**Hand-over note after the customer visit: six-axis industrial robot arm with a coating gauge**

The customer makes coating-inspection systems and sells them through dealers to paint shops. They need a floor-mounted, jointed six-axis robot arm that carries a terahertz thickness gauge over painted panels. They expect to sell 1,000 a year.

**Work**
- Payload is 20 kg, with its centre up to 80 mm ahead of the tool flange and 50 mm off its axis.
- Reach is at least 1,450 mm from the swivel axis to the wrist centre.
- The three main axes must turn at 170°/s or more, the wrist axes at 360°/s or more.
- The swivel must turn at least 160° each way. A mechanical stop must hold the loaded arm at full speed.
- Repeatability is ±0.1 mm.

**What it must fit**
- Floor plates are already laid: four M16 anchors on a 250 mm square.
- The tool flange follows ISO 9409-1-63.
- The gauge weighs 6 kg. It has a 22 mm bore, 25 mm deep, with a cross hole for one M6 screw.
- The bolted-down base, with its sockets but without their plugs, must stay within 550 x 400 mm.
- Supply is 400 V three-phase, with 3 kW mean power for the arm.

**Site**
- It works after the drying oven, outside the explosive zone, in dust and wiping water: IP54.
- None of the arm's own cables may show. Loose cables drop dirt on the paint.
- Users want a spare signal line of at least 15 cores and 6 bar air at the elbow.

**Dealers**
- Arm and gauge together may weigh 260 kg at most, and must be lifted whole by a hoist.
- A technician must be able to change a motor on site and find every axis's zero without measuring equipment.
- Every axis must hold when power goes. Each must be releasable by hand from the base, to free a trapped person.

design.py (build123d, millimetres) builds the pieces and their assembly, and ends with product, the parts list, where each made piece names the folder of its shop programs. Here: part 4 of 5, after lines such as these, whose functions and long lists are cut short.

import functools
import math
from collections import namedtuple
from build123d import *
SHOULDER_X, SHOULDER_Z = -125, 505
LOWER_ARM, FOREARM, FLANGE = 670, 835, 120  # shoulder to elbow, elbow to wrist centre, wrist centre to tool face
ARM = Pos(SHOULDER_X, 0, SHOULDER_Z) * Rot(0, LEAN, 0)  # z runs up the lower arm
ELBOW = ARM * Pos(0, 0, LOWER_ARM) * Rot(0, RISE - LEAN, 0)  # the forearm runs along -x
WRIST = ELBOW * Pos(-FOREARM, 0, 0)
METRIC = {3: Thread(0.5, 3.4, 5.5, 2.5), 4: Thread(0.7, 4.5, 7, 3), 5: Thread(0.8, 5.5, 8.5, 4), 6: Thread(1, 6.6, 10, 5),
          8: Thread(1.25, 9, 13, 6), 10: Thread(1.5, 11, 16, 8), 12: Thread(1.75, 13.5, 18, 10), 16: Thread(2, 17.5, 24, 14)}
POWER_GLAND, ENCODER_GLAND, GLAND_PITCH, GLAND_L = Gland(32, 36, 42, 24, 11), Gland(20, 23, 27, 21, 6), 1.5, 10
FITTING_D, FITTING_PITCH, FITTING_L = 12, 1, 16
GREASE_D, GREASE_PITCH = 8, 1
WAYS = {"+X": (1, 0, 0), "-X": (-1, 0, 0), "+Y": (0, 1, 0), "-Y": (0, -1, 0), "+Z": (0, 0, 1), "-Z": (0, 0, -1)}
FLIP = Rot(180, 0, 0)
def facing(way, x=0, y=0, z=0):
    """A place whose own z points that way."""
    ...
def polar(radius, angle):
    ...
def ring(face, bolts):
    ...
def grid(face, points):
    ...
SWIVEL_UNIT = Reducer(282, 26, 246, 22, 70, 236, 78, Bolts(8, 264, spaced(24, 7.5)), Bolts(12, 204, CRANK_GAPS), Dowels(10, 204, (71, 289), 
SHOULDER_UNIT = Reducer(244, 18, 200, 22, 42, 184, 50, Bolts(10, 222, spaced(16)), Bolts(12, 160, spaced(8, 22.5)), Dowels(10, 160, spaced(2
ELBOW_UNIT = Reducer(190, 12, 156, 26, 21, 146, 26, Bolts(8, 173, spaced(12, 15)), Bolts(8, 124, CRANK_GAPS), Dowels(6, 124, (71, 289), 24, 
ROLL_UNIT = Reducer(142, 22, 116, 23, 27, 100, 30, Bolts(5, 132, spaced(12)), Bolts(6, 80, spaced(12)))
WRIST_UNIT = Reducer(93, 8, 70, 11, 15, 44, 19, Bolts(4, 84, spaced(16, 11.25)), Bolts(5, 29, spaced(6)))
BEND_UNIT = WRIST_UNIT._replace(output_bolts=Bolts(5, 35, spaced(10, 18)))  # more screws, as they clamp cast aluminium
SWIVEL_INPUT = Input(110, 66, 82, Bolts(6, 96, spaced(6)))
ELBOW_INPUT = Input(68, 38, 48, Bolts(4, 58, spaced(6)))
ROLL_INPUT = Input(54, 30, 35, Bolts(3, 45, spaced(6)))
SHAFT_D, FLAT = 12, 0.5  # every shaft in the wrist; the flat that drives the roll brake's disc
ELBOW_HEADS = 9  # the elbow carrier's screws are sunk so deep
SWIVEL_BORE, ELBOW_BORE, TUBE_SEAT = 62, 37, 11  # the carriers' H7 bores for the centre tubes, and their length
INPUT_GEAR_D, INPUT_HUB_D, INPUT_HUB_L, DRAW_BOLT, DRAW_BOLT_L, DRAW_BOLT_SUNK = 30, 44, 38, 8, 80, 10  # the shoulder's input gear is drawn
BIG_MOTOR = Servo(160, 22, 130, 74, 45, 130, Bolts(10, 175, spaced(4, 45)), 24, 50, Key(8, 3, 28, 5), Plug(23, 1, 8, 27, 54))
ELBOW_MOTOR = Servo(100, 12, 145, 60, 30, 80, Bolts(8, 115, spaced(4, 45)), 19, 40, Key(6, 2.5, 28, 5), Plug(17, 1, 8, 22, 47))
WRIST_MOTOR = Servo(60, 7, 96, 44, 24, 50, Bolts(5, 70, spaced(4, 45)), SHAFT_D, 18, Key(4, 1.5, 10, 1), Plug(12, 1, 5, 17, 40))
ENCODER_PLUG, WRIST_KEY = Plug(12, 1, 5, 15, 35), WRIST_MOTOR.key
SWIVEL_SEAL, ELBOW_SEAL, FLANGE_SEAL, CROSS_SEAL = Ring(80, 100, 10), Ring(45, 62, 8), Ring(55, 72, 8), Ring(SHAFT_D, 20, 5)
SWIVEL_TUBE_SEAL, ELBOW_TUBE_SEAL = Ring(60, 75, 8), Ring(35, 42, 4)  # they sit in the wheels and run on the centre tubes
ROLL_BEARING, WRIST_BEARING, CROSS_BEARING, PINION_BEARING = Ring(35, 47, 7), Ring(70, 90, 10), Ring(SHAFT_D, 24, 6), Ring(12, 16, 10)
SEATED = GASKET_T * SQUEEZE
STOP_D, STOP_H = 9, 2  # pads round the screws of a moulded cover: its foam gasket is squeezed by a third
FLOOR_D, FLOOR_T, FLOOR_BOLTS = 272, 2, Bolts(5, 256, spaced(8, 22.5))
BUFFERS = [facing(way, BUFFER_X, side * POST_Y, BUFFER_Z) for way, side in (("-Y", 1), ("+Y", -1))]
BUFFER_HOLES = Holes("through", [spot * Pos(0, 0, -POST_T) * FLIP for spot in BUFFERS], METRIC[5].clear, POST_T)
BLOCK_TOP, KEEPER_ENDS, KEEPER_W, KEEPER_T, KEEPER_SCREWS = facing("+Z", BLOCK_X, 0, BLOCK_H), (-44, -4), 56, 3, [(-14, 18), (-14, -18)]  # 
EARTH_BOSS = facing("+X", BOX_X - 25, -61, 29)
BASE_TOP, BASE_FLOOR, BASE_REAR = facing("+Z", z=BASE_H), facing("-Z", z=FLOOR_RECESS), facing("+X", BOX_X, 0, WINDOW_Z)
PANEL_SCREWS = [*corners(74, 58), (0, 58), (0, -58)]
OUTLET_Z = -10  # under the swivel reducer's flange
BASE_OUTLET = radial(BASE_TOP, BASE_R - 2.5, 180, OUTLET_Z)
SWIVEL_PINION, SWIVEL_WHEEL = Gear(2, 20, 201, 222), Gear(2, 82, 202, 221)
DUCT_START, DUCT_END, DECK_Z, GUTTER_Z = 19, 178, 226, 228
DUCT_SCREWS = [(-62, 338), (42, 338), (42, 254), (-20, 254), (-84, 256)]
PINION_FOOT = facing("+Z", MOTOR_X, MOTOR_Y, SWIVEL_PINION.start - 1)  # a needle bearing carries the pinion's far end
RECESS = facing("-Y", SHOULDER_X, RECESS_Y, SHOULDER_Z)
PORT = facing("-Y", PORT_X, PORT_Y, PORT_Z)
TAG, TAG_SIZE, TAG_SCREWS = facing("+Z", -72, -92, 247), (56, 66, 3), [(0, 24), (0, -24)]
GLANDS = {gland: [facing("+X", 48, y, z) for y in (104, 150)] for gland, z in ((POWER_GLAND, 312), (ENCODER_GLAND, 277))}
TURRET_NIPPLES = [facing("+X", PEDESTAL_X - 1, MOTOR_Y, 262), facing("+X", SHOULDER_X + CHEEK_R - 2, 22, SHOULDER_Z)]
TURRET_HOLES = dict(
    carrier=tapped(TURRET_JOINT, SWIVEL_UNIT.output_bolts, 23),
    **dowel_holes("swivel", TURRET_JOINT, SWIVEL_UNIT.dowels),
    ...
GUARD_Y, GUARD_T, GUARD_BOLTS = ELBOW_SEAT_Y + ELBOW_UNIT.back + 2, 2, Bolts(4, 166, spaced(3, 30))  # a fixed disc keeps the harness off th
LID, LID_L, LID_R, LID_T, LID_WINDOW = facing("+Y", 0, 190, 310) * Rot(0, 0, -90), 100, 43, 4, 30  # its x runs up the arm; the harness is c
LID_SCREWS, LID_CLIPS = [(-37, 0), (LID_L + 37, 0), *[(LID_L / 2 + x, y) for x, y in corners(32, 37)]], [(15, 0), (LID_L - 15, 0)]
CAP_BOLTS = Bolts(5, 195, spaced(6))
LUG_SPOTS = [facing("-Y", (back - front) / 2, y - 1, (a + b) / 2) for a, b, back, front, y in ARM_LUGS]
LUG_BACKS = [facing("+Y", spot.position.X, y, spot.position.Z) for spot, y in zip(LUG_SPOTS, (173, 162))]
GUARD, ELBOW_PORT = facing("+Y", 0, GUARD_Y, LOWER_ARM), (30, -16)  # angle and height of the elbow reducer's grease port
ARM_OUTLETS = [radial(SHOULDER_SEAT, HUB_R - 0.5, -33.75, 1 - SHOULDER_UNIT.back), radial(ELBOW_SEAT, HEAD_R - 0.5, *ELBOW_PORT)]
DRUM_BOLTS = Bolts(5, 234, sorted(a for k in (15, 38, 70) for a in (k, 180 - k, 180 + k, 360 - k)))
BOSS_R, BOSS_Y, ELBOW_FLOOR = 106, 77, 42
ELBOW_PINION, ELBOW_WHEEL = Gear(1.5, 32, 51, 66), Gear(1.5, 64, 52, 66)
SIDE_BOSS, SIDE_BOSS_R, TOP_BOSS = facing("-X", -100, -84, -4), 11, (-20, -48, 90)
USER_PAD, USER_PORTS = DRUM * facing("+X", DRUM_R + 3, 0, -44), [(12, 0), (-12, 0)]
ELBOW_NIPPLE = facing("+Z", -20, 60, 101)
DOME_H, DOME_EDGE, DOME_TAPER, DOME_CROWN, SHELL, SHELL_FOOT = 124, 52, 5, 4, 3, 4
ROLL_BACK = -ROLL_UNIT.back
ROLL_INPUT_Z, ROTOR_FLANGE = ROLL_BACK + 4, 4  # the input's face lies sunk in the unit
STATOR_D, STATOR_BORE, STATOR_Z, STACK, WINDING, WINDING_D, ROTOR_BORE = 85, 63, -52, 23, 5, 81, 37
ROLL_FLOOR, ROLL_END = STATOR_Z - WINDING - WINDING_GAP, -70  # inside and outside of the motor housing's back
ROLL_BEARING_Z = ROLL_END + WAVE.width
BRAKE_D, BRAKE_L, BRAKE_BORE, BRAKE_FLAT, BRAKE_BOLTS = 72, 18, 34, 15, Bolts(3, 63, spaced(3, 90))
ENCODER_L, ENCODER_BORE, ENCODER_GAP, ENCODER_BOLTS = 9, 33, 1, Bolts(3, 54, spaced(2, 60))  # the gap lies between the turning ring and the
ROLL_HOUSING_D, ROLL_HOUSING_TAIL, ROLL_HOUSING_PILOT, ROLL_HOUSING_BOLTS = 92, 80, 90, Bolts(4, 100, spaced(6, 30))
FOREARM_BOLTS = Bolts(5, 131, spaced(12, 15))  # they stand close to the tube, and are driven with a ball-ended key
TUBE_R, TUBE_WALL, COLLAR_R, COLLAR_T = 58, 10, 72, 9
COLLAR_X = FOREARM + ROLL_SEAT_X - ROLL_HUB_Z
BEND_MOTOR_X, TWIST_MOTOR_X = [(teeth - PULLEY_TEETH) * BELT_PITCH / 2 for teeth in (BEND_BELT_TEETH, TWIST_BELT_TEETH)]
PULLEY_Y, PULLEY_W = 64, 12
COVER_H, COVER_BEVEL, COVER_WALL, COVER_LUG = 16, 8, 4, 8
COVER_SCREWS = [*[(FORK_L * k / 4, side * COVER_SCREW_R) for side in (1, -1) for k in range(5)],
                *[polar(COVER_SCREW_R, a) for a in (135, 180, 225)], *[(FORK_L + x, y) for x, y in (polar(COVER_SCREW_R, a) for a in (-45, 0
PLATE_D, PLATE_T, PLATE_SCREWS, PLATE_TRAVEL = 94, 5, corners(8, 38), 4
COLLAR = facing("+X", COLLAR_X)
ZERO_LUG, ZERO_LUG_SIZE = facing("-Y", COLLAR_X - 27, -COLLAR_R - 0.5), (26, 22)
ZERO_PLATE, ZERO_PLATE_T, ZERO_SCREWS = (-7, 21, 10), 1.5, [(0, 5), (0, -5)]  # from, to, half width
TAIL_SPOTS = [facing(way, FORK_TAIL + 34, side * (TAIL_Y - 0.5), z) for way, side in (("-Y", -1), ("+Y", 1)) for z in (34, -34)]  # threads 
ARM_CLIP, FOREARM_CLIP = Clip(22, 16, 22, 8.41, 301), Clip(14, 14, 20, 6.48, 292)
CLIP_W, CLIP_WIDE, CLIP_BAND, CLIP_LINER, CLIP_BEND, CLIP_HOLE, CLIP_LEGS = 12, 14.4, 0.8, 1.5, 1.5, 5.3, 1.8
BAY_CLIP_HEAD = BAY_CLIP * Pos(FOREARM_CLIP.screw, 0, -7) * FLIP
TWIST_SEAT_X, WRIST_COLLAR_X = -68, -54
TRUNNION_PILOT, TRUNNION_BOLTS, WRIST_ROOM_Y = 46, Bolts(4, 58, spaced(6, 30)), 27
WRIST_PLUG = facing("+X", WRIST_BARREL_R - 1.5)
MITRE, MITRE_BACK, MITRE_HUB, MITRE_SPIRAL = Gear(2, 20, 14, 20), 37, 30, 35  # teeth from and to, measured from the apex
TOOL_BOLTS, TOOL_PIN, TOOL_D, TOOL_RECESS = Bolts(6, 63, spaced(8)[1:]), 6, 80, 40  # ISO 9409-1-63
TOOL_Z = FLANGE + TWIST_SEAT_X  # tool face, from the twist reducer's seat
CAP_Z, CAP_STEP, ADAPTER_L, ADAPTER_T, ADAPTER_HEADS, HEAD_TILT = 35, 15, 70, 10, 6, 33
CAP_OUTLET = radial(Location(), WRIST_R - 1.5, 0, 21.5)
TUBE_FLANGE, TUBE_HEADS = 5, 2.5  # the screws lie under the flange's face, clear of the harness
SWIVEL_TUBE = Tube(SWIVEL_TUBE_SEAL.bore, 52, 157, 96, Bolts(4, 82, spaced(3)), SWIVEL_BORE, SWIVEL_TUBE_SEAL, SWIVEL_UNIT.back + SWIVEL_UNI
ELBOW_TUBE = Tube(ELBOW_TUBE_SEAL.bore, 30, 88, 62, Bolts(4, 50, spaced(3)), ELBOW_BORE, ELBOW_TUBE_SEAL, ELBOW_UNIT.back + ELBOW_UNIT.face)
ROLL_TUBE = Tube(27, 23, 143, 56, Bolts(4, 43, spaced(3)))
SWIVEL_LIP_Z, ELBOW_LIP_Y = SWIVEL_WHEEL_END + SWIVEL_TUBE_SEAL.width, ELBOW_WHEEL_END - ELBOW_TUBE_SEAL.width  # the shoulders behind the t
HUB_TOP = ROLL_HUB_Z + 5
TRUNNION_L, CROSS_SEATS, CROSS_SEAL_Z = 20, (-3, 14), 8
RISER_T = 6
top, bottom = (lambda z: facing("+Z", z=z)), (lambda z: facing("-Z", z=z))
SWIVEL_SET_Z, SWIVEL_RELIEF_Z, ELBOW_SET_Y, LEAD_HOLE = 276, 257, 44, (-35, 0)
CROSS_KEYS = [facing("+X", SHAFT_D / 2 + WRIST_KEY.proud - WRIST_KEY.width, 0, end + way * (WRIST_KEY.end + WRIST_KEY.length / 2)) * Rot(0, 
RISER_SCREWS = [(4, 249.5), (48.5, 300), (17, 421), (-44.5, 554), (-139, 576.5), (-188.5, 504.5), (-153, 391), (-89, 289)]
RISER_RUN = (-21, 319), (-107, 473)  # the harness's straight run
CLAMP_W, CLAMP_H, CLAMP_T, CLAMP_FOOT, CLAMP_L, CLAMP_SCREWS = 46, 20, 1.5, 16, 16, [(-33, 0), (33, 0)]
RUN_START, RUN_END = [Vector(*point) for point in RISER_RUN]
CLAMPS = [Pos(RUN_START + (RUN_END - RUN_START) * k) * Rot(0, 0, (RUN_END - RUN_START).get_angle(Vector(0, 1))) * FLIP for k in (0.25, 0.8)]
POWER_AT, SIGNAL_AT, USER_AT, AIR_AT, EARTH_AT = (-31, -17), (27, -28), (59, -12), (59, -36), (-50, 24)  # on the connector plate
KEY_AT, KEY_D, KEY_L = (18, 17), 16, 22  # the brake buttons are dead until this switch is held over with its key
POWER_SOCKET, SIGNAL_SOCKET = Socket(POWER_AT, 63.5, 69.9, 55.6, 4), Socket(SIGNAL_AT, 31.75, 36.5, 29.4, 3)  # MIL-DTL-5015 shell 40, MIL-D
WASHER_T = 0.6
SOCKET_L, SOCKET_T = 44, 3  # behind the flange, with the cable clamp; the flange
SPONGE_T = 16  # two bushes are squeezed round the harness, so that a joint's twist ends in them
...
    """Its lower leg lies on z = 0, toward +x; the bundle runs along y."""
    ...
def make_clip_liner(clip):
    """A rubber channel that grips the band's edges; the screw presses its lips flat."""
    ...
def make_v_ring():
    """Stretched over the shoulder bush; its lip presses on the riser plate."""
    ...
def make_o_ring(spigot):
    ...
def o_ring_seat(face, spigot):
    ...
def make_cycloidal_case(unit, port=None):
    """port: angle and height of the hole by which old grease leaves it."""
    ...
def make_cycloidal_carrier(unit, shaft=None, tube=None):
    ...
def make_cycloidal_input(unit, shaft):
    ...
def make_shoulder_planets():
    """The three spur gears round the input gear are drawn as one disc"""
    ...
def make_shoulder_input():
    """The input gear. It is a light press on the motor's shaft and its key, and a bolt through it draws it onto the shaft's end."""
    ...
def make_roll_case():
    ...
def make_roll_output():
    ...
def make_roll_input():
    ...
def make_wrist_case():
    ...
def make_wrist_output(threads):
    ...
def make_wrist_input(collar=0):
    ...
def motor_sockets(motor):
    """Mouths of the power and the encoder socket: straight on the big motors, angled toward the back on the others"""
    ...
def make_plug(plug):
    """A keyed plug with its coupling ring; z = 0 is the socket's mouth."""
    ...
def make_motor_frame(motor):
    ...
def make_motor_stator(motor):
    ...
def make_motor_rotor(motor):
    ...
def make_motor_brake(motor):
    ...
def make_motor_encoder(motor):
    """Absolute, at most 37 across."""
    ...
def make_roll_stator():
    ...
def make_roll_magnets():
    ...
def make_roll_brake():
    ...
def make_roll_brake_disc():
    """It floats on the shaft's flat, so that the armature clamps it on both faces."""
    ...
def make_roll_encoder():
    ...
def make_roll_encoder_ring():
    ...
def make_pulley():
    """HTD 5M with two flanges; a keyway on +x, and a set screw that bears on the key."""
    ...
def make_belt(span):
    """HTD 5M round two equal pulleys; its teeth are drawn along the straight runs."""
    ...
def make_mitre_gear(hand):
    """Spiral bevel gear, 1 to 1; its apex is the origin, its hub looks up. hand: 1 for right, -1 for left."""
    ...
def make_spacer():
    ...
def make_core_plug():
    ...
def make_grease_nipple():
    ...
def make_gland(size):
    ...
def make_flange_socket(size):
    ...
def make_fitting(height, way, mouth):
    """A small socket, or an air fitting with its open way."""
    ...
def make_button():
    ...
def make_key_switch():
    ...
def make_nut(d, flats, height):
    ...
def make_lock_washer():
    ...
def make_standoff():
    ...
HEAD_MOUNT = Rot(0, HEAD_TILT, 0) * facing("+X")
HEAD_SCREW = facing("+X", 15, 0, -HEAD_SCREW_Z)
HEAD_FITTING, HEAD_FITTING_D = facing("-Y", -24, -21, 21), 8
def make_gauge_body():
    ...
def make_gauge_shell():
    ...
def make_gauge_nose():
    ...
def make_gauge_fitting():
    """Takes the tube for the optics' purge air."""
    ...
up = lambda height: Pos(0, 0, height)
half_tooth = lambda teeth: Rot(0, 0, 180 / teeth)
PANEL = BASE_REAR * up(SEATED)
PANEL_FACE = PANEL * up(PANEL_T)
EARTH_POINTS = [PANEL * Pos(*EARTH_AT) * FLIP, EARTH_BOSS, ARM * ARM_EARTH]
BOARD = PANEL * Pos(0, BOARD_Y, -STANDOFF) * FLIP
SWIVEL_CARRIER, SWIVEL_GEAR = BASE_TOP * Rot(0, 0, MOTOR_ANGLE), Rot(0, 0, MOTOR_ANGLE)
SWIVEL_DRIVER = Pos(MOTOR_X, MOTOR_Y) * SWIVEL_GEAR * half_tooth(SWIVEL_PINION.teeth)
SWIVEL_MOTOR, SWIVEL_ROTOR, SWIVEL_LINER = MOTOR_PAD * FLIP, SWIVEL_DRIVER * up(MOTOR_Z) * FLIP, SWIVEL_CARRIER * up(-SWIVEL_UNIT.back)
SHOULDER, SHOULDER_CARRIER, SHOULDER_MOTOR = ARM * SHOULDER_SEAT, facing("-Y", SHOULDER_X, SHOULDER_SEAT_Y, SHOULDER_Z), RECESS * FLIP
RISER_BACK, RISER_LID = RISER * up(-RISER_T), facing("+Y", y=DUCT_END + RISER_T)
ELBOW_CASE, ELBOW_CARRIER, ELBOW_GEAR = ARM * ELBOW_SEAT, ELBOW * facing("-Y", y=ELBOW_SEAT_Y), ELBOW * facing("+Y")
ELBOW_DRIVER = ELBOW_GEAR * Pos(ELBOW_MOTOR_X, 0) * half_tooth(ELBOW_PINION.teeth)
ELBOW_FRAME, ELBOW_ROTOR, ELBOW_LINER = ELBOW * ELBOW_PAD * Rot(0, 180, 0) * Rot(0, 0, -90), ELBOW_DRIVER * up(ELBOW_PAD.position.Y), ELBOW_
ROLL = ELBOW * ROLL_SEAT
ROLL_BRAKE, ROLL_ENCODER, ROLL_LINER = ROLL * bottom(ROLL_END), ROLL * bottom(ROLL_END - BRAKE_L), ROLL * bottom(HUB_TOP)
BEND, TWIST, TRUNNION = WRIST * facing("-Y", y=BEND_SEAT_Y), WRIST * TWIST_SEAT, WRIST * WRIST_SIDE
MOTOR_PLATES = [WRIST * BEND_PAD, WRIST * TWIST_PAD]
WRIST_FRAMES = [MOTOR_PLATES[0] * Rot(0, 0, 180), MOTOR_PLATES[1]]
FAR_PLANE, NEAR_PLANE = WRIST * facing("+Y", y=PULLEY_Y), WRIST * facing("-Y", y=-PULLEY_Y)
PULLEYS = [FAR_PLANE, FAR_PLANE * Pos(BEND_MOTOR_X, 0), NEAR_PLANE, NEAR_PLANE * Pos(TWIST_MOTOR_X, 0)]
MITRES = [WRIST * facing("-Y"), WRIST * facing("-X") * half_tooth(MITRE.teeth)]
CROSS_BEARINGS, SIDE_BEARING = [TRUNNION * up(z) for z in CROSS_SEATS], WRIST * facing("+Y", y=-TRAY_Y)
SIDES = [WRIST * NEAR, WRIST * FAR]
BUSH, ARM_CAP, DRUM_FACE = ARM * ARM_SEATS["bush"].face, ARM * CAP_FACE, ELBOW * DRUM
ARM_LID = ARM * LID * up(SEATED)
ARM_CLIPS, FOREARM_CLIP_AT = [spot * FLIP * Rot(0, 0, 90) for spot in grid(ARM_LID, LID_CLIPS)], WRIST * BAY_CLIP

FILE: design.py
CLIP_NUTS = [*[clip * Pos(ARM_CLIP.screw, 0, CLIP_LEGS) for clip in ARM_CLIPS], FOREARM_CLIP_AT * Pos(FOREARM_CLIP.screw, 0, CLIP_LEGS)]
DOWELS = {"Swivel": (SWIVEL_CARRIER, SWIVEL_UNIT), "Shoulder": (SHOULDER_CARRIER, SHOULDER_UNIT), "Elbow": (ELBOW_CARRIER, ELBOW_UNIT)}
TOOL = TWIST * up(TOOL_Z)
HEAD = WRIST * Pos(-FLANGE - ADAPTER_L, 0, 0) * Rot(0, -HEAD_TILT, 0)
MOTORS = [("turret", SWIVEL_MOTOR, BIG_MOTOR), ("turret", SHOULDER_MOTOR, BIG_MOTOR), ("elbow", ELBOW_FRAME, ELBOW_MOTOR), *[("forearm", place, WRIST_MOTOR) for place in WRIST_FRAMES]]
POWER_PLUGS, ENCODER_PLUGS = zip(*[[place * mouth for mouth in motor_sockets(motor)] for _, place, motor in MOTORS])
NIPPLES = [*TURRET_NIPPLES, ELBOW * ELBOW_NIPPLE]
GREASE_PLUGS = [BASE_OUTLET, *[ARM * spot for spot in ARM_OUTLETS], WRIST * WRIST_PLUG, TWIST * CAP_OUTLET]
SEALED = {  # the faces that carry an O-ring, and the spigot in each
    "Swivel O-ring": ([SWIVEL_CARRIER * top(SWIVEL_UNIT.face)], SWIVEL_UNIT.output), "Shoulder O-ring": ([SHOULDER_CARRIER * top(SHOULDER_UNIT.face)], SHOULDER_UNIT.output),
    "Elbow O-ring": ([ELBOW_CARRIER * top(ELBOW_UNIT.face)], ELBOW_UNIT.output), "Main motor O-ring": ([SWIVEL_MOTOR, SHOULDER_MOTOR], BIG_MOTOR.spigot),
    "Elbow motor O-ring": ([ELBOW_FRAME], ELBOW_MOTOR.spigot), "Roll O-ring": ([ROLL * bottom(0)], ROLL_UNIT.body), "Shoulder case O-ring": ([SHOULDER * bottom(0)], SHOULDER_UNIT.body),
    "Swivel tube O-ring": ([SWIVEL_LINER * FLIP], SWIVEL_BORE), "Elbow tube O-ring": ([ELBOW_LINER * FLIP], ELBOW_BORE),
    "Wrist O-ring": ([BEND * top(WRIST_UNIT.thick), TWIST * bottom(0), TWIST * top(WRIST_UNIT.thick)], WRIST_UNIT.body)}

# All screws are set with medium threadlocker, which also seals the threads that run through, and fixed metal faces get liquid gasket; neither is drawn
Screws = namedtuple("Screws", "body size length spots kind", defaults=["cap"])
case_screws = lambda place, unit: ring(place * top(unit.thick), unit.case_bolts)
carrier_screws = lambda place, unit, sunk=0: ring(place * bottom(sunk - unit.back), unit.output_bolts)
motor_screws = lambda place, motor: ring(place * bottom(-motor.plate), motor.bolts)
liner_screws = lambda place, tube: ring(place * bottom(TUBE_HEADS - TUBE_FLANGE), tube.bolts)
set_screw = lambda place, radius, z: [place * facing("+X", radius, 0, z)]
ON_KEY = SHAFT_D / 2 + WRIST_KEY.proud
SCREWS = {
    "Floor screw": Screws("base", 5, 10, ring(BASE_FLOOR * up(FLOOR_T), FLOOR_BOLTS), "button"),
    "Buffer screw": Screws("base", 5, 25, BUFFER_HOLES.spots, "countersunk"),
    "Keeper screw": Screws("base", 5, 10, grid(BLOCK_TOP * up(KEEPER_T), KEEPER_SCREWS), "button"),
    "Panel screw": Screws("base", 5, 12, grid(PANEL_FACE, PANEL_SCREWS)),
    "Power socket screw": Screws("base", POWER_SOCKET.screw, 8, grid(PANEL_FACE * up(SOCKET_T), socket_screws(POWER_SOCKET))),
    "Signal socket screw": Screws("base", SIGNAL_SOCKET.screw, 8, grid(PANEL_FACE * up(SOCKET_T), socket_screws(SIGNAL_SOCKET))),
    "Earth stud": Screws("base", 5, 12, [EARTH_POINTS[0] * up(WASHER_T)], "button"),
    "Base earth screw": Screws("base", 5, 8, [EARTH_POINTS[1] * up(WASHER_T)], "button"),
    "Board screw": Screws("base", 3, 8, grid(BOARD * up(BOARD_T), BOARD_HOLES)),
    "Swivel case screw": Screws("base", 8, 40, case_screws(BASE_TOP, SWIVEL_UNIT)),
    "Swivel carrier screw": Screws("turret", 12, 120, carrier_screws(SWIVEL_CARRIER, SWIVEL_UNIT)),
    "Swivel wheel screw": Screws("swivel input", 6, 40, ring(SWIVEL_GEAR * top(SWIVEL_WHEEL.end - 7), SWIVEL_INPUT.bolts)),
    "Swivel set screw": Screws("swivel rotor", 6, 8, set_screw(SWIVEL_DRIVER, 23, SWIVEL_SET_Z), "set"),
    "Swivel tube screw": Screws("turret", 4, 10, liner_screws(SWIVEL_LINER, SWIVEL_TUBE), "button"),
    "Swivel motor screw": Screws("turret", 10, 35, motor_screws(SWIVEL_MOTOR, BIG_MOTOR)),
    "Rating plate screw": Screws("turret", 4, 8, grid(TAG * up(TAG_SIZE[2]), TAG_SCREWS), "button"),
    "Shoulder carrier screw": Screws("turret", 12, 55, ring(RECESS * up(-16), SHOULDER_UNIT.output_bolts)),
    "Draw bolt": Screws("shoulder rotor", DRAW_BOLT, DRAW_BOLT_L, [SHOULDER_CARRIER * bottom(DRAW_BOLT_SUNK - SHOULDER_UNIT.back)]),
    "Shoulder motor screw": Screws("turret", 10, 35, motor_screws(SHOULDER_MOTOR, BIG_MOTOR)),
    "Riser plate screw": Screws("turret", 5, 16, grid(RISER_LID, [(x, -z) for x, z in DUCT_SCREWS]), "countersunk"),
    "Clamp screw": Screws("turret", 4, 6, [spot for clamp in CLAMPS for spot in grid(RISER_BACK * clamp * up(CLAMP_T), CLAMP_SCREWS)], "button"),
    "Riser cover screw": Screws("turret", 5, 10, grid(RISER_LID * up(STOP_H + SHELL), [(x, -z) for x, z in RISER_SCREWS]), "button"),
    "Shoulder case screw": Screws("lower arm", 10, 35, case_screws(SHOULDER, SHOULDER_UNIT)),
    "Elbow case screw": Screws("lower arm", 8, 25, case_screws(ELBOW_CASE, ELBOW_UNIT)),
    "Lug plug": Screws("lower arm", 8, 8, [ARM * spot * up(-2) for spot in LUG_SPOTS], "set"),
    "Outer lug plug": Screws("lower arm", 8, 8, [ARM * spot * up(-3) for spot in LUG_BACKS], "set"),
    "Arm cap screw": Screws("lower arm", 5, 12, ring(ARM_CAP * up(STOP_H + SHELL), CAP_BOLTS), "button"),
    "Guard screw": Screws("lower arm", 4, 8, ring(ARM * GUARD * up(GUARD_T), GUARD_BOLTS), "button"),
    "Arm earth screw": Screws("lower arm", 5, 8, [EARTH_POINTS[2] * up(WASHER_T)], "button"),
    "Arm clip screw": Screws("lower arm", 5, 10, [clip * Pos(ARM_CLIP.screw, 0, -LID_T) * FLIP for clip in ARM_CLIPS], "button"),
    "Lid screw": Screws("lower arm", 5, 12, grid(ARM_LID * up(LID_T), LID_SCREWS), "button"),
    "Boss plug": Screws("elbow", 8, 8, [ELBOW * SIDE_BOSS], "set"),
    "Elbow carrier screw": Screws("elbow", 8, 60, carrier_screws(ELBOW_CARRIER, ELBOW_UNIT, ELBOW_HEADS)),
    "Elbow wheel screw": Screws("elbow input", 4, 25, ring(ELBOW_GEAR * bottom(ELBOW_WHEEL.start + 5), ELBOW_INPUT.bolts)),
    "Elbow set screw": Screws("elbow rotor", 5, 6, set_screw(ELBOW_DRIVER, 18, ELBOW_SET_Y), "set"),
    "Elbow tube screw": Screws("elbow", 4, 10, liner_screws(ELBOW_LINER, ELBOW_TUBE), "button"),
    "Elbow motor screw": Screws("elbow", 8, 25, motor_screws(ELBOW_FRAME, ELBOW_MOTOR)),
    "Elbow cover screw": Screws("elbow", 5, 12, ring(DRUM_FACE * up(STOP_H + SHELL_FOOT), DRUM_BOLTS)),
    "Roll case screw": Screws("elbow", 5, 35, case_screws(ROLL, ROLL_UNIT)),
    "Roll housing screw": Screws("elbow", 4, 16, ring(ROLL * bottom(ROLL_BACK - 7), ROLL_HOUSING_BOLTS)),
    "Roll brake screw": Screws("elbow", 3, 20, ring(ROLL_BRAKE * up(BRAKE_L - 4), BRAKE_BOLTS)),
    "Roll encoder screw": Screws("elbow", 3, 14, ring(ROLL_ENCODER * up(ENCODER_L), ENCODER_BOLTS)),
    "Rotor shaft screw": Screws("roll rotor", 3, 8, ring(ROLL * bottom(ROLL_INPUT_Z - ROTOR_FLANGE), ROLL_INPUT.bolts)),
    "Roll hub screw": Screws("forearm", 6, 25, ring(ROLL * top(HUB_TOP), ROLL_UNIT.output_bolts)),
    "Roll tube screw": Screws("forearm", 4, 10, liner_screws(ROLL_LINER, ROLL_TUBE), "button"),
    "Collar screw": Screws("forearm", 5, 20, ring(WRIST * COLLAR * bottom(-COLLAR_T), FOREARM_BOLTS), "button"),
    "Zero plate screw": Screws("forearm", 3, 8, grid(WRIST * ZERO_LUG * up(ZERO_PLATE_T), ZERO_SCREWS), "button"),
    "Tail screw": Screws("forearm", 4, 6, [WRIST * spot for spot in TAIL_SPOTS], "button"),
    "Forearm clip screw": Screws("forearm", 5, 12, [WRIST * BAY_CLIP_HEAD]),
    "Bend case screw": Screws("forearm", 4, 14, ring(BEND * bottom(0), WRIST_UNIT.case_bolts)),
    "Wrist motor screw": Screws("forearm", 5, 12, [spot for place in WRIST_FRAMES for spot in motor_screws(place, WRIST_MOTOR)]),
    "Motor plate screw": Screws("forearm", 5, 12, [spot for place in MOTOR_PLATES for spot in grid(place * up(PLATE_T), PLATE_SCREWS)]),
    "Side cover screw": Screws("forearm", 4, 16, [spot for side in SIDES for spot in grid(side * up(SEATED + COVER_LUG), COVER_SCREWS)]),
    "Pulley set screw": Screws(None, 3, 8, [spot for place in PULLEYS for spot in set_screw(place, ON_KEY + 8, PULLEY_W / 2)], "set"),
    "Mitre set screw": Screws(None, 5, 6, [spot for place in MITRES for spot in set_screw(place, ON_KEY + 6, MITRE_BACK - 6)], "set"),
    "Bend output screw": Screws("wrist", 5, 16, ring(WRIST * facing("-Y", y=WRIST_ROOM_Y), BEND_UNIT.output_bolts)),
    "Trunnion screw": Screws("wrist", 4, 25, ring(TRUNNION * top(TRUNNION_L - 4.5), TRUNNION_BOLTS)),
    "Wrist cap screw": Screws("wrist", 4, 45, ring(TWIST * top(CAP_Z), WRIST_UNIT.case_bolts)),
    "Flange screw": Screws("flange", 5, 20, ring(TOOL * up(-22), WRIST_UNIT.output_bolts)),
    "Adapter screw": Screws("flange", 6, 16, ring(TOOL * top(ADAPTER_T - ADAPTER_HEADS), TOOL_BOLTS)),
    "Head screw": Screws("flange", 6, 25, [HEAD * HEAD_MOUNT * HEAD_SCREW])}


def screws(name):
    screw = SCREWS[name]
    return [spot * make_screw(screw.size, screw.length, screw.kind) for spot in screw.spots]


def pin_spot(name, k):
    """The floor of a carrier's k-th pin hole; its x looks outward."""
    carrier, unit = DOWELS[name]
    return carrier * Rot(0, 0, unit.dowels.angles[k]) * Pos(unit.dowels.circle / 2, 0, unit.face - unit.dowels.pressed)


def o_rings(name):
    faces, spigot = SEALED[name]
    o_ring = make_o_ring(spigot)
    return [o_ring_seat(face, spigot) * o_ring for face in faces]


# ================================================================ the harness
Station = namedtuple("Station", "body point way across lay")
Lead = namedtuple("Lead", "d colour round flat four", defaults=[None, None])  # its place in the bundle, across and up: where that is round, where it is flat, and in the forearm
LEADS = dict(
    swivel=Lead(POWER_GLAND.cable, "orange", (-1, 17)), swivel_encoder=Lead(ENCODER_GLAND.cable, "green", (-14, -6)),
    shoulder=Lead(POWER_GLAND.cable, "orange", (10, 14)), shoulder_encoder=Lead(ENCODER_GLAND.cable, "green", (-15, 1)),
    elbow=Lead(8, "orange", (-7, 0.5), (-15.5, 1)), elbow_encoder=Lead(5, "green", (-5, 6.5), (-9, 3)),
    roll=Lead(6.5, "orange", (-3, -6), (-8.5, -3)), roll_encoder=Lead(5, "green", (2, -8.5), (-2.5, -3)),
    bend=Lead(6.5, "orange", (8, -0.5), (16, 0), (3.2, 1.8)), bend_encoder=Lead(5, "green", (6.5, -6), (8.5, -3), (2.6, -3.5)),
    twist=Lead(6.5, "orange", (5.5, 5.5), (10, 3.5), (-3.2, 1.8)), twist_encoder=Lead(5, "green", (2, -3.5), (2.5, -3), (-2.6, -3.5)),
    user=Lead(6.5, "grey", (0, 2), (3, 3.5)), air=Lead(6, "blue", (0, 7.8), (-3.5, 3.5)), earth=Lead(3.5, "yellow", (-8, -5), (-15, -5)))


def station(body, frame, point, way, across="-X", lay="round"):
    here = (frame * Pos(point)).position
    way, across = [((frame * Pos(Vector(point) + Vector(WAYS.get(v, v)))).position - here).normalized() for v in (way, across)]
    return Station(body, here, way, across, lay)


def into(body, mouth):
    return station(body, mouth, (0, 0, 0), "-Z")


def out_of(body, mouth):
    return station(body, mouth, (0, 0, 0), "+Z")


WORLD = Location()
in_base, in_turret, in_arm, in_elbow, in_forearm = [functools.partial(station, body, frame) for body, frame in (("base", WORLD), ("turret", WORLD), ("lower arm", ARM), ("elbow", ELBOW), ("forearm", WRIST))]
RISE_WAY, RISER_Y = Vector(RUN_END.X - RUN_START.X, 0, RUN_END.Y - RUN_START.Y), DUCT_END + RISER_T + 11
RISE_ACROSS = RISE_WAY.cross(Vector(0, 1, 0))
clipped = lambda body, place, clip, way, across, lay: station(body, place, (0, 0, clip.d / 2 + CLIP_LINER + CLIP_BAND), way, across, lay)
BASE_RUN = [in_base((150, 0, 52), "-X", "-Z"), in_base((58, 0, 38), "-X", "-Z"), in_base((0, 0, 96), "+Z"), in_turret((0, 0, 224), "+Z"), in_turret((0, 50, 268), (0, 1, 0.2))]
ARM_RUN = [in_turret((-4, 158, 288), (-0.1, 1, 0.1)), *[in_turret((x, RISER_Y, z), RISE_WAY, RISE_ACROSS, "flat") for x, z in RISER_RUN],
           in_turret((SHOULDER_X, 162, SHOULDER_Z), "-Y", (-1, 0, 0)), in_arm((0, 132, 36), "+Z", lay="flat"), in_arm((0, 134, 130), "+Z", lay="flat"), in_arm((0, 154, 250), (0, 0.35, 1)),
           *[clipped("lower arm", clip, ARM_CLIP, "-Y", "+X", "round") for clip in ARM_CLIPS]]
HEAD_RUN = [in_arm((0, 148, 465), (0, -0.35, 1)), in_arm((0, 140, 550), "+Z", lay="flat"), in_arm((0, 139.5, 580), "+Z", lay="flat"), in_arm((0, 160, 636), "+Z"), in_arm((0, 126, LOWER_ARM), "-Y"),
            *[in_elbow((0, ELBOW_SPONGE_Y + y, 0), "-Y") for y in (SPONGE_T, 0)]]
FOREARM_RUN = [in_elbow((-34, 0, 0), "-X", "+Y", "four"), *[in_forearm((x, 0, 0), "-X", "+Y", "four") for x in (COLLAR_X - 14, FOREARM_SPONGE_X + SPONGE_T, FOREARM_SPONGE_X)],
               clipped("forearm", FOREARM_CLIP_AT, FOREARM_CLIP, "+Y", "-Z", "four")]


def bundled(name, run):
    """One cable's way in the bundle."""
    way = []
    for body, point, heading, across, lay in run:
        (u, v), above = getattr(LEADS[name], lay), heading.cross(across).normalized()
        way.append(Station(body, point + above.cross(heading) * u + above * v, heading, across, lay))
    return way


def through_gland(gland, k):
    return [station("turret", GLANDS[gland][k], (0, 0, z), "+Z") for z in (-GLAND_L, gland.height)]


def harness():
    """Diameter, colour and stations of every cable."""
    back = lambda at, depth, radius=0, angle=0: out_of("base", PANEL_FACE * Pos(*at, -depth) * Pos(*polar(radius, angle)) * FLIP)
    power = lambda angle, radius=16: back(POWER_AT, SOCKET_L, radius, angle)
    signal = lambda angle, radius=7: back(SIGNAL_AT, SOCKET_L, radius, angle)
    plugs = [into(body, mouth * up(motor.plug.length)) for (body, _, motor), mouth in zip(MOTORS, POWER_PLUGS)]
    encoders = [into(body, mouth * up(ENCODER_PLUG.length)) for (body, _, _), mouth in zip(MOTORS, ENCODER_PLUGS)]
    ports = [station("elbow", ELBOW * USER_PAD, (*at, -FITTING_L), "+Z") for at in USER_PORTS]
    stud = SCREWS["Earth stud"].spots[0] * up(2.75)
    to_arm, to_elbow, to_wrist = BASE_RUN + ARM_RUN, BASE_RUN + ARM_RUN + HEAD_RUN, BASE_RUN + ARM_RUN + HEAD_RUN + FOREARM_RUN
    ways = dict(  # where each starts, how far it runs in the bundle, and its way from there
        swivel=(power(0), BASE_RUN, [*through_gland(POWER_GLAND, 0), in_turret((150, 68, 318), (1, -0.6, 0.1)), in_turret((220, 44, 334), (1, -0.15, 0.3)), in_turret((260, 3, 350), (0, -1, 0.15)), plugs[0]]),
        swivel_encoder=(signal(180), BASE_RUN, [*through_gland(ENCODER_GLAND, 0), in_turret((190, 30, 296), (0.7, -1, 0.3)), in_turret((222, -46, 332), (0, -1, 0.8)), encoders[0]]),
        shoulder=(power(45), BASE_RUN, [in_turret((-8, 106, 300), (0, 1, 0.3)), *through_gland(POWER_GLAND, 1), in_turret((118, 102, 334), (0, -1, 0.3)), in_turret((88, 48, 400), (-0.4, -0.2, 1)),
                                        in_turret((58, -20, 512), (0, -1, 0.8)), plugs[1]]),
        shoulder_encoder=(signal(90), BASE_RUN, [*through_gland(ENCODER_GLAND, 1), in_turret((134, 104, 310), (0, -1, 0.5)), in_turret((66, 40, 400), (-0.5, -0.2, 1)), in_turret((22, -36, 490), (-0.2, -1, 0.6)), encoders[1]]),
        elbow=(power(135), to_elbow, [in_elbow((7, -62, -30), (0, -1, -0.5)), in_elbow((48, -102, -62), (1, 0, -0.25)), plugs[2]]),
        elbow_encoder=(signal(30), to_elbow, [in_elbow((5, -40, -34), (0, -1, -0.8)), in_elbow((32, -76, -66), (1, 0, -0.2)), encoders[2]]),
        roll=(power(225), to_elbow, [in_elbow((-30, LEAD_HOLE[0], 0), "-X"), into("elbow", ROLL * Pos(*LEAD_HOLE, STATOR_Z - WINDING) * FLIP)]),
        roll_encoder=(signal(225), to_elbow, [into("elbow", ROLL_ENCODER * Pos(*polar(24, 195), ENCODER_L))]),
        bend=(power(270), to_wrist, [in_forearm((325, 34, -40), (-1, -0.3, 0)), in_forearm((236, -30, -42), (-1, -0.5, 0)), in_forearm((196, -38, -28), (-1, 0.2, 1)), plugs[3]]),
        bend_encoder=(signal(270), to_wrist, [in_forearm((325, 34, 40), (-1, -0.3, 0)), in_forearm((236, -24, 42), (-1, -0.5, 0)), in_forearm((196, -32, 30), (-1, 0.2, -1)), encoders[3]]),
        twist=(power(315), to_wrist, [plugs[4]]),
        twist_encoder=(signal(315), to_wrist, [encoders[4]]),
        user=(back(USER_AT, FITTING_L), to_elbow, [in_elbow((6, -22, -50), (0.3, -0.3, -1)), in_elbow((70, -22, -90), "+X"), in_elbow((128, 8, -46), (0.1, 0.2, 1)), ports[0]]),
        air=(back(AIR_AT, FITTING_L), to_elbow, [in_elbow((0, -14, -54), (0.3, -0.3, -1)), in_elbow((70, -12, -94), "+X"), in_elbow((130, 10, -64), (0.4, 0.2, 1)), ports[1]]),
        earth=(out_of("base", stud), to_arm, [in_arm((22, 148, 430), "-Y"), station("lower arm", EARTH_POINTS[2], (0, -4, WASHER_T + 2.75), "+Y")]))
    round_board = dict(earth=[in_base((281, -56, 83), (-0.3, -0.4, -1)), in_base((262, -75, 70), "-X"), in_base((222, -46, 60), (-1, 0.8, 0))])
    x, y = BOARD_KEY
    to_board = lambda start, x, y: [start, station("base", BOARD, (x, 26, 30), "-Y"), into("base", BOARD * Pos(x, y, BOARD_T))]
    brakes = [ways[name][0] for name in ("swivel", "shoulder", "elbow", "roll", "bend", "twist")]  # each pair parts from its cable at the socket's clamp
    return [
        *[(LEADS[name].d, LEADS[name].colour, [start, *round_board.get(name, []), *bundled(name, run), *rest]) for name, (start, run, rest) in ways.items()],
        *[(d, "grey", to_board(start, *plug)) for d, start, plug in zip((5, 4), (power(0, 0), signal(0, 0)), BOARD_PLUGS)],
        *[(2.5, "orange", to_board(start, *outlet)) for start, outlet in zip(brakes, BRAKE_OUTLETS)],
        (4, "yellow", [power(160, 22), in_base((244, -66, 66), "-Y"), in_base((262, -78, 74), "+X"), in_base((280, -52, 84), (0.3, 0.3, 1)), into("base", stud)]),
        (4, "yellow", [out_of("base", stud), in_base((282, -58, 74), (0, -0.5, -1)), station("base", EARTH_BOSS, (0, 4, WASHER_T + 2.75), "-Y")]),
        (2.5, "grey", [back(KEY_AT, KEY_L), station("base", BOARD, (x, y, 0), "+Z")]),
        *[(2.5, "grey", [back(at, FITTING_L), station("base", BOARD, (at[0], BOARD_WIRE_Y, 0), "+Z")]) for at in BUTTONS]]


if __name__ == "__main__":
    MOTOR_PARTS = dict(frame=make_motor_frame, stator=make_motor_stator, rotor=make_motor_rotor, brake=make_motor_brake, encoder=make_motor_encoder)
    main_motor, elbow_motor, wrist_motor = [{part: make(motor) for part, make in MOTOR_PARTS.items()} for motor in (BIG_MOTOR, ELBOW_MOTOR, WRIST_MOTOR)]
    each = lambda places, piece: [place * piece for place in places]
    assembly = Compound(children=[
        Location() * make_base(),  # Base-1
        BASE_FLOOR * make_floor_plate(),  # Floor plate-1
        Location() * make_stop_dog(),  # Stop dog-1
        BLOCK_TOP * make_dog_keeper(),  # Dog keeper-1
        *each(BUFFERS, make_stop_buffer()),  # Stop buffer
        BASE_REAR * make_panel_gasket(),  # Panel gasket-1
        PANEL * make_connector_plate(),  # Connector plate-1
        PANEL_FACE * Pos(*POWER_AT) * make_flange_socket(POWER_SOCKET),  # Power socket-1
        PANEL_FACE * Pos(*SIGNAL_AT) * make_flange_socket(SIGNAL_SOCKET),  # Signal socket-1
        PANEL_FACE * Pos(*EARTH_AT) * make_nut(5, 8, 4.7),  # Earth nut-1
        *each(EARTH_POINTS, make_lock_washer()),  # Earth washer
        *each([PANEL_FACE * Pos(*USER_AT), ELBOW * USER_PAD * Pos(*USER_PORTS[0])], make_fitting(13, 0, 9)),  # User socket
        *each([PANEL_FACE * Pos(*AIR_AT), ELBOW * USER_PAD * Pos(*USER_PORTS[1])], make_fitting(14, 4, 6)),  # Air fitting
        *each(grid(PANEL_FACE, BUTTONS), make_button()),  # Brake button
        PANEL_FACE * Pos(*KEY_AT) * make_key_switch(),  # Brake key switch-1
        PANEL * Pos(*KEY_AT) * FLIP * make_nut(KEY_D, 19, 3),  # Key switch nut-1
        *each([spot * FLIP for spot in grid(PANEL, [*BUTTONS, USER_AT, AIR_AT])], make_nut(FITTING_D, 14, 3)),  # Panel nut
        *each(grid(BOARD * up(-STANDOFF), BOARD_HOLES), make_standoff()),  # Standoff
        BOARD * make_brake_board(),  # Brake board-1

        BASE_TOP * make_cycloidal_case(SWIVEL_UNIT, (180, OUTLET_Z)),  # Swivel reducer case-1
        SWIVEL_CARRIER * make_cycloidal_carrier(SWIVEL_UNIT, SWIVEL_INPUT, SWIVEL_TUBE),  # Swivel reducer carrier-1
        SWIVEL_CARRIER * make_cycloidal_input(SWIVEL_UNIT, SWIVEL_INPUT),  # Swivel reducer input-1
        SWIVEL_GEAR * make_swivel_wheel(),  # Swivel wheel-1
        SWIVEL_DRIVER * make_swivel_pinion(),  # Swivel pinion-1
        PINION_FOOT * up(-PINION_BEARING.width) * make_needle_bearing(),  # Pinion bearing-1
        SWIVEL_LINER * make_swivel_tube(),  # Swivel tube-1

        bottom(SWIVEL_LIP_Z) * make_seal(SWIVEL_TUBE_SEAL),  # Swivel tube seal-1
        bottom(DECK_Z + SWIVEL_SEAL.width) * make_seal(SWIVEL_SEAL),  # Swivel seal-1
        Location() * make_turret(),  # Turret-1
        TURRET_HOLES["pin"].spots[0] * make_stop_pin(),  # Stop pin-1
        TAG * make_rating_plate(),  # Rating plate-1
        PORT * make_core_plug(),  # Core plug-1
        *each(GLANDS[POWER_GLAND], make_gland(POWER_GLAND)),  # Power gland
        *each(GLANDS[ENCODER_GLAND], make_gland(ENCODER_GLAND)),  # Encoder gland
        *each([SWIVEL_MOTOR, SHOULDER_MOTOR], main_motor["frame"]),  # Main motor frame
        *each([SWIVEL_MOTOR, SHOULDER_MOTOR], main_motor["stator"]),  # Main motor stator
        *each([SWIVEL_ROTOR, SHOULDER_MOTOR], main_motor["rotor"]),  # Main motor rotor
        *each([SWIVEL_MOTOR, SHOULDER_MOTOR], main_motor["brake"]),  # Main motor brake
        *each([SWIVEL_MOTOR, SHOULDER_MOTOR], main_motor["encoder"]),  # Main motor encoder
        RISER_BACK * make_riser_plate(),  # Riser plate-1
        RISER_LID * make_riser_gasket(),  # Riser gasket-1
        RISER_LID * up(STOP_H) * make_riser_cover(),  # Riser cover-1

        SHOULDER * make_cycloidal_case(SHOULDER_UNIT),  # Shoulder reducer case-1
        SHOULDER_CARRIER * make_cycloidal_carrier(SHOULDER_UNIT),  # Shoulder reducer carrier-1
        SHOULDER_CARRIER * make_shoulder_planets(),  # Shoulder reducer planets-1
        SHOULDER_CARRIER * make_shoulder_input(),  # Shoulder reducer input-1
        ARM * make_lower_arm(),  # Lower arm-1
        BUSH * make_shoulder_bush(),  # Shoulder bush-1
        BUSH * make_v_ring(),  # Shoulder V-ring-1
        ARM_CAP * make_cap_gasket(),  # Cap gasket-1
        ARM_CAP * up(STOP_H) * make_arm_cap(),  # Arm cap-1
        ARM * GUARD * make_elbow_guard(),  # Elbow guard-1
        ARM * LID * make_lid_gasket(),  # Lid gasket-1
        ARM_LID * make_arm_lid(),  # Arm lid-1
        *each(ARM_CLIPS, make_clip_band(ARM_CLIP)),  # Arm clip
        *each(ARM_CLIPS, make_clip_liner(ARM_CLIP)),  # Arm clip liner

        ELBOW_CASE * make_cycloidal_case(ELBOW_UNIT, ELBOW_PORT),  # Elbow reducer case-1
        ELBOW_CARRIER * make_cycloidal_carrier(ELBOW_UNIT, ELBOW_INPUT, ELBOW_TUBE),  # Elbow reducer carrier-1
        ELBOW_CARRIER * make_cycloidal_input(ELBOW_UNIT, ELBOW_INPUT),  # Elbow reducer input-1
        ELBOW_GEAR * make_elbow_wheel(),  # Elbow wheel-1
        ELBOW_DRIVER * make_elbow_pinion(),  # Elbow pinion-1
        ELBOW_LINER * make_elbow_tube(),  # Elbow tube-1
        ELBOW_GEAR * up(ELBOW_LIP_Y) * make_seal(ELBOW_TUBE_SEAL),  # Elbow tube seal-1
        ELBOW_GEAR * up(ELBOW_FLOOR) * make_seal(ELBOW_SEAL),  # Elbow seal-1
        ELBOW * make_elbow_housing(),  # Elbow housing-1
        ELBOW_GEAR * up(ELBOW_SPONGE_Y) * make_elbow_sponge(),  # Elbow sponge-1
        DRUM_FACE * make_drum_gasket(),  # Drum gasket-1
        DRUM_FACE * up(STOP_H) * make_elbow_cover(),  # Elbow cover-1
        ELBOW_FRAME * elbow_motor["frame"],  # Elbow motor frame-1
        ELBOW_FRAME * elbow_motor["stator"],  # Elbow motor stator-1
        ELBOW_ROTOR * elbow_motor["rotor"],  # Elbow motor rotor-1
        ELBOW_FRAME * elbow_motor["brake"],  # Elbow motor brake-1
        ELBOW_FRAME * elbow_motor["encoder"],  # Elbow motor encoder-1

        ROLL * make_roll_case(),  # Roll reducer case-1
        ROLL * make_roll_output(),  # Roll reducer output-1
        ROLL * make_roll_input(),  # Roll reducer input-1
        ROLL * make_roll_motor_housing(),  # Roll motor housing-1
        ROLL * make_rotor_shaft(),  # Rotor shaft-1
        ROLL * make_stator_liner(),  # Stator liner-1
        ROLL * up(STATOR_Z) * make_roll_stator(),  # Roll stator-1
        ROLL * up(STATOR_Z) * make_roll_magnets(),  # Roll rotor-1
        ROLL * up(ROLL_BEARING_Z) * make_bearing_ring(ROLL_BEARING, True),  # Rotor bearing outer ring-1
        ROLL * up(ROLL_BEARING_Z) * make_bearing_ring(ROLL_BEARING, False),  # Rotor bearing inner ring-1
        ROLL * up(ROLL_END) * make_wave_washer(),  # Wave washer-1
        ROLL_BRAKE * make_roll_brake(),  # Roll brake-1
        ROLL_BRAKE * make_roll_brake_disc(),  # Roll brake disc-1
        ROLL_ENCODER * make_roll_encoder(),  # Roll encoder-1
        ROLL_ENCODER * make_roll_encoder_ring(),  # Roll encoder ring-1
        ROLL * make_roll_hub(),  # Roll hub-1
        ROLL_LINER * make_roll_tube(),  # Roll tube-1

        WRIST * make_forearm(),  # Forearm-1
        WRIST * facing("+X", FOREARM_SPONGE_X) * make_forearm_sponge(),  # Forearm sponge-1
        FOREARM_CLIP_AT * make_clip_band(FOREARM_CLIP),  # Forearm clip-1
        FOREARM_CLIP_AT * make_clip_liner(FOREARM_CLIP),  # Forearm clip liner-1
        *each(CLIP_NUTS, make_nut(5, 8, 2.5)),  # Clip nut
        WRIST * ZERO_LUG * make_zero_plate(),  # Zero plate-1
        *each(SIDES, make_side_gasket()),  # Side gasket
        *each([side * up(SEATED) for side in SIDES], make_side_cover()),  # Side cover
        *each(MOTOR_PLATES, make_motor_plate()),  # Motor plate
        *each(WRIST_FRAMES, wrist_motor["frame"]),  # Wrist motor frame
        *each(WRIST_FRAMES, wrist_motor["stator"]),  # Wrist motor stator
        *each(MOTOR_PLATES, wrist_motor["rotor"]),  # Wrist motor rotor
        *each(WRIST_FRAMES, wrist_motor["brake"]),  # Wrist motor brake
        *each(WRIST_FRAMES, wrist_motor["encoder"]),  # Wrist motor encoder
        *each(PULLEYS, make_pulley()),  # Pulley
        FAR_PLANE * up(PULLEY_W / 2) * make_belt(BEND_MOTOR_X),  # Bend belt-1
        NEAR_PLANE * up(PULLEY_W / 2) * make_belt(TWIST_MOTOR_X),  # Twist belt-1

        BEND * make_wrist_case(),  # Bend reducer case-1
        BEND * make_wrist_output(UNIT_THREADS["bend_output"]),  # Bend reducer output-1
        BEND * make_wrist_input(),  # Bend wave generator-1
        WRIST * make_wrist_body(),  # Wrist body-1
        TRUNNION * make_trunnion(),  # Trunnion-1
        SIDE_BEARING * make_bearing_ring(WRIST_BEARING, True),  # Wrist bearing outer ring-1
        SIDE_BEARING * make_bearing_ring(WRIST_BEARING, False),  # Wrist bearing inner ring-1
        TRUNNION * make_cross_shaft(),  # Cross shaft-1
        *each([TRUNNION * seat for seat in CROSS_KEYS], make_parallel_key()),  # Cross shaft key
        TRUNNION * bottom(CROSS_SEAL_Z + CROSS_SEAL.width) * make_seal(CROSS_SEAL),  # Cross seal-1
        *each(CROSS_BEARINGS, make_bearing_ring(CROSS_BEARING, True)),  # Cross bearing outer ring
        *each(CROSS_BEARINGS, make_bearing_ring(CROSS_BEARING, False)),  # Cross bearing inner ring
        TRUNNION * up(TRUNNION_L) * make_spacer(),  # Pulley spacer-1
        MITRES[0] * make_mitre_gear(-1),  # Left-hand mitre gear-1
        MITRES[1] * make_mitre_gear(1),  # Right-hand mitre gear-1
        TWIST * make_wrist_case(),  # Twist reducer case-1
        TWIST * make_wrist_output(UNIT_THREADS["twist_output"]),  # Twist reducer output-1
        TWIST * half_tooth(MITRE.teeth) * make_wrist_input(-TWIST_SEAT_X - WRIST_UNIT.back - MITRE_BACK),  # Twist wave generator-1
        TWIST * make_wrist_cap(),  # Wrist cap-1
        TWIST * bottom(CAP_Z) * make_seal(FLANGE_SEAL),  # Flange seal-1
        TWIST * make_tool_flange(),  # Tool flange-1
        TOOL * Pos(TOOL_BOLTS.circle / 2, 0, -6) * make_dowel(TOOL_PIN, 12),  # Flange dowel-1
        TOOL * make_tool_adapter(),  # Tool adapter-1
        HEAD * make_gauge_body(),  # Gauge head-1
        HEAD * make_gauge_shell(),  # Gauge shell-1
        HEAD * make_gauge_nose(),  # Gauge nose-1
        HEAD * HEAD_FITTING * make_gauge_fitting(),  # Gauge fitting-1

        *each(POWER_PLUGS[:2], make_plug(BIG_MOTOR.plug)),  # Main motor plug
        POWER_PLUGS[2] * make_plug(ELBOW_MOTOR.plug),  # Elbow motor plug-1
        *each(POWER_PLUGS[3:], make_plug(WRIST_MOTOR.plug)),  # Wrist motor plug
        *each(ENCODER_PLUGS, make_plug(ENCODER_PLUG)),  # Encoder plug
        *each([RISER_BACK * clamp for clamp in CLAMPS], make_harness_clamp()),  # Harness clamp
        *each(NIPPLES, make_grease_nipple()),  # Grease nipple
        *each(GREASE_PLUGS, make_screw(GREASE_D, 8, "set")),  # Grease plug
        pin_spot("Swivel", 0) * make_diamond_pin(SWIVEL_UNIT.dowels),  # Swivel diamond pin-1
        pin_spot("Swivel", 1) * make_dowel(SWIVEL_UNIT.dowels.size, SWIVEL_UNIT.dowels.length),  # Swivel dowel-1
        pin_spot("Shoulder", 0) * make_diamond_pin(SHOULDER_UNIT.dowels),  # Shoulder diamond pin-1
        pin_spot("Shoulder", 1) * make_dowel(SHOULDER_UNIT.dowels.size, SHOULDER_UNIT.dowels.length),  # Shoulder dowel-1
        pin_spot("Elbow", 0) * make_diamond_pin(ELBOW_UNIT.dowels),  # Elbow diamond pin-1
        pin_spot("Elbow", 1) * make_dowel(ELBOW_UNIT.dowels.size, ELBOW_UNIT.dowels.length),  # Elbow dowel-1
        *o_rings("Swivel O-ring"),  # Swivel O-ring
        *o_rings("Shoulder O-ring"),  # Shoulder O-ring
        *o_rings("Shoulder case O-ring"),  # Shoulder case O-ring
        *o_rings("Elbow O-ring"),  # Elbow O-ring
        *o_rings("Main motor O-ring"),  # Main motor O-ring
        *o_rings("Elbow motor O-ring"),  # Elbow motor O-ring
        *o_rings("Roll O-ring"),  # Roll O-ring
        *o_rings("Wrist O-ring"),  # Wrist O-ring
        *o_rings("Swivel tube O-ring"),  # Swivel tube O-ring
        *o_rings("Elbow tube O-ring"),  # Elbow tube O-ring

        *screws("Floor screw"),  # Floor screw
        *screws("Buffer screw"),  # Buffer screw
        *screws("Keeper screw"),  # Keeper screw
        *screws("Panel screw"),  # Panel screw
        *screws("Power socket screw"),  # Power socket screw
        *screws("Signal socket screw"),  # Signal socket screw
        *screws("Earth stud"),  # Earth stud
        *screws("Base earth screw"),  # Base earth screw
        *screws("Board screw"),  # Board screw
        *screws("Swivel case screw"),  # Swivel case screw
        *screws("Swivel carrier screw"),  # Swivel carrier screw
        *screws("Swivel wheel screw"),  # Swivel wheel screw
        *screws("Swivel set screw"),  # Swivel set screw
        *screws("Swivel tube screw"),  # Swivel tube screw
        *screws("Swivel motor screw"),  # Swivel motor screw
        *screws("Rating plate screw"),  # Rating plate screw
        *screws("Shoulder carrier screw"),  # Shoulder carrier screw
        *screws("Draw bolt"),  # Draw bolt
        *screws("Shoulder motor screw"),  # Shoulder motor screw
        *screws("Riser plate screw"),  # Riser plate screw
        *screws("Clamp screw"),  # Clamp screw
        *screws("Riser cover screw"),  # Riser cover screw
        *screws("Shoulder case screw"),  # Shoulder case screw
        *screws("Elbow case screw"),  # Elbow case screw
        *screws("Lug plug"),  # Lug plug
        *screws("Outer lug plug"),  # Outer lug plug
        *screws("Arm cap screw"),  # Arm cap screw
        *screws("Guard screw"),  # Guard screw
        *screws("Arm earth screw"),  # Arm earth screw
        *screws("Arm clip screw"),  # Arm clip screw
        *screws("Lid screw"),  # Lid screw
        *screws("Boss plug"),  # Boss plug
        *screws("Elbow carrier screw"),  # Elbow carrier screw
        *screws("Elbow wheel screw"),  # Elbow wheel screw
        *screws("Elbow set screw"),  # Elbow set screw
        *screws("Elbow tube screw"),  # Elbow tube screw
        *screws("Elbow motor screw"),  # Elbow motor screw
        *screws("Elbow cover screw"),  # Elbow cover screw
        *screws("Roll case screw"),  # Roll case screw
        *screws("Roll housing screw"),  # Roll housing screw
        *screws("Roll brake screw"),  # Roll brake screw
        *screws("Roll encoder screw"),  # Roll encoder screw
        *screws("Rotor shaft screw"),  # Rotor shaft screw
        *screws("Roll hub screw"),  # Roll hub screw
        *screws("Roll tube screw"),  # Roll tube screw
        *screws("Collar screw"),  # Collar screw
        *screws("Zero plate screw"),  # Zero plate screw
        *screws("Tail screw"),  # Tail screw
        *screws("Forearm clip screw"),  # Forearm clip screw
        *screws("Bend case screw"),  # Bend case screw
        *screws("Wrist motor screw"),  # Wrist motor screw
        *screws("Motor plate screw"),  # Motor plate screw
        *screws("Side cover screw"),  # Side cover screw
        *screws("Pulley set screw"),  # Pulley set screw
        *screws("Mitre set screw"),  # Mitre set screw
        *screws("Bend output screw"),  # Bend output screw
        *screws("Trunnion screw"),  # Trunnion screw
        *screws("Wrist cap screw"),  # Wrist cap screw
        *screws("Flange screw"),  # Flange screw
        *screws("Adapter screw"),  # Adapter screw
        *screws("Head screw"),  # Head screw
    ])

    # ------------------------------------------------------------ what the pieces are
    xyz = lambda v: [round(c, 3) for c in v]
    at = lambda place: xyz(place.position)
    along = lambda place, sign=1: xyz((place * up(sign)).position - place.position)
    one = lambda *names: [f"{name}-1" for name in names]
    some = lambda name, *numbers: [f"{name}-{k}" for k in numbers]
    all_of = lambda name: some(name, *range(1, len(SCREWS[name].spots) + 1))
    motor = lambda name, k=1, parts=MOTOR_PARTS: [f"{name} motor {part}-{k}" for part in parts]
    FIXED = [part for part in MOTOR_PARTS if part != "rotor"]
    WHITE, BLACK = "#f4eee6 paint", "#141517 paint"
    STANDARDS = dict(cap="ISO4762", button="ISO7380", countersunk="ISO10642", set="ISO4026")
    PAINTED_OVER = ("Shoulder case screw", "Collar screw", "Wrist cap screw", "Adapter screw", "Swivel motor screw", "Shoulder motor screw", "Rating plate screw", "Riser cover screw", "Arm cap screw", "Lug plug", "Outer lug plug",
                    "Lid screw", "Arm clip screw", "Boss plug", "Tail screw", "Side cover screw")

    def made(name, material, finish):
        return {name: {"folder": name.lower().replace(" ", "_"), "material": material, "finish": finish}}

    def bought(what, material, finish, parts):
        """The parts of one bought unit: their grams, or their grams and threads."""
        parts = {name: entry if isinstance(entry, tuple) else (entry,) for name, entry in parts.items()}
        return {name: {"bought": what, "material": material, "finish": finish, "grams": grams, **({"threads": threads} if threads else {})} for name, (grams, *threads) in parts.items()}

    def female(holes):
        return [{"male": False, "d": holes.d, "pitch": holes.fine or METRIC[holes.d].pitch, "from": at(spot), "to": at(spot * up(-holes.depth))} for spot in holes.spots]

    def male(d, pitch, length):
        return {"male": True, "d": d, "pitch": pitch, "from": [0, 0, 0], "to": [0, 0, -length]}

    def servo(name, what, size, finish, grams):
        sockets = [{"male": True, "d": plug.thread, "pitch": plug.pitch, "from": at(mouth), "to": at(mouth * up(-plug.grip))} for mouth, plug in zip(motor_sockets(size), (size.plug, ENCODER_PLUG))]
        grams = [(grams[0], *sockets), *grams[1:]]
        looks = (("aluminium", finish), ("laminated silicon steel", "copper"), ("steel", "bright steel"), ("steel", "blackened steel"), ("plastic", "black plastic"))
        return {key: value for part, look, g in zip(MOTOR_PARTS, looks, grams) for key, value in bought(what, *look, {f"{name} motor {part}": g}).items()}

    pieces = {
        **made("Base", "ductile iron", BLACK), **made("Turret", "ductile iron", WHITE),
        **made("Lower arm", "aluminium A356", WHITE), **made("Elbow housing", "aluminium A356", WHITE), **made("Forearm", "aluminium A356", WHITE),
        **made("Wrist body", "aluminium A356", WHITE), **made("Side cover", "aluminium A356", WHITE),
        **made("Elbow cover", "ABS", "#f4eee6 plastic"), **made("Riser cover", "ABS", "#f4eee6 plastic"), **made("Arm cap", "ABS", "#f4eee6 plastic"),
        **made("Swivel wheel", "case-hardening steel 16MnCr5", "steel"), **made("Swivel pinion", "case-hardening steel 16MnCr5", "steel"),
        **made("Elbow wheel", "case-hardening steel 16MnCr5", "steel"), **made("Elbow pinion", "case-hardening steel 16MnCr5", "steel"),
        **made("Rotor shaft", "steel C45", "steel"), **made("Cross shaft", "steel C45", "steel"), **made("Tool flange", "steel C45", "nickel"), **made("Stop pin", "alloy steel 42CrMo4", WHITE),
        **made("Roll motor housing", "aluminium 6061-T6", "aluminium"), **made("Roll hub", "aluminium 6061-T6", WHITE), **made("Trunnion", "aluminium 7075-T6", "aluminium"),
        **made("Wrist cap", "aluminium 6061-T6", WHITE), **made("Tool adapter", "aluminium 6061-T6", WHITE),
        **made("Swivel tube", "steel C45", "blackened steel"), **made("Elbow tube", "steel C45", "blackened steel"), **made("Roll tube", "acetal (POM)", "white plastic"),
        **made("Shoulder bush", "acetal (POM)", "white plastic"), **made("Stator liner", "phenolic laminate", "brown plastic"),
        **made("Floor plate", "steel DC01", BLACK), **made("Connector plate", "mild steel S235", "zinc steel"), **made("Riser plate", "mild steel S235", WHITE),
        **made("Motor plate", "mild steel S235", "zinc steel"), **made("Harness clamp", "steel DC01", "zinc steel"), **made("Rating plate", "aluminium 5052-H32", WHITE),
        **made("Panel gasket", "rubber NBR", "black rubber"), **made("Side gasket", "rubber NBR", "grey rubber"), **made("Brake board", "FR4", "green"),
        **made("Stop dog", "alloy steel 42CrMo4", "blackened steel"), **made("Dog keeper", "mild steel S235", "blackened steel"), **made("Stop buffer", "mild steel S235", "blackened steel"),
        **made("Riser gasket", "foam", "light grey foam"), **made("Cap gasket", "foam", "light grey foam"), **made("Drum gasket", "foam", "light grey foam"),
        **made("Elbow sponge", "foam", "black foam"), **made("Forearm sponge", "foam", "black foam"),
        **made("Elbow guard", "steel DC01", "zinc steel"), **made("Arm lid", "mild steel S235", WHITE), **made("Lid gasket", "rubber NBR", "grey rubber"),
        **made("Zero plate", "aluminium 5052-H32", "aluminium"),

        **bought("cycloidal reducer, hollow unit 282, 31 to 1, 1000 N m, bore 62", "alloy steel", BLACK, {
            "Swivel reducer case": 9500, "Swivel reducer carrier": (17000, *female(tube_threads(SWIVEL_UNIT, SWIVEL_TUBE))), "Swivel reducer input": (1500, *female(input_threads(SWIVEL_UNIT, SWIVEL_INPUT)))}),
        **bought("cycloidal reducer, solid unit 244 with input gear, 153 to 1, 1370 N m", "alloy steel", WHITE, {
            "Shoulder reducer case": 5600, "Shoulder reducer carrier": (10800, *female(UNIT_THREADS["shoulder_carrier"])), "Shoulder reducer planets": 400, "Shoulder reducer input": 600}),
        **bought("cycloidal reducer, hollow unit 190, 61 to 1, 490 N m, bore 37", "alloy steel", "grey steel", {
            "Elbow reducer case": 2400, "Elbow reducer carrier": (5600, *female(tube_threads(ELBOW_UNIT, ELBOW_TUBE))), "Elbow reducer input": (450, *female(input_threads(ELBOW_UNIT, ELBOW_INPUT)))}),
        **bought("cycloidal reducer, sealed hollow unit 142, 50 to 1, 200 N m, 500 N m peak, bore 30, two roller bearings, 1160 N m in tilt, 2300 N m in an emergency stop", "alloy steel", "grey steel", {
            "Roll reducer case": (2500, *female(UNIT_THREADS["roll_case"])), "Roll reducer output": (2300, *female(UNIT_THREADS["roll_output"])), "Roll reducer input": (250, *female(UNIT_THREADS["roll_input"]))}),
        **bought("strain wave reducer, flat unit 25 with input shaft, 80 to 1, 50 N m", "alloy steel", "grey steel", {
            "Bend reducer case": 480, "Bend reducer output": (300, *female(UNIT_THREADS["bend_output"])), "Bend wave generator": 160}),
        **bought("strain wave reducer, flat unit 25 with input shaft, 50 to 1, 33 N m", "alloy steel", "grey steel", {
            "Twist reducer case": 480, "Twist reducer output": (300, *female(UNIT_THREADS["twist_output"])), "Twist wave generator": 160}),
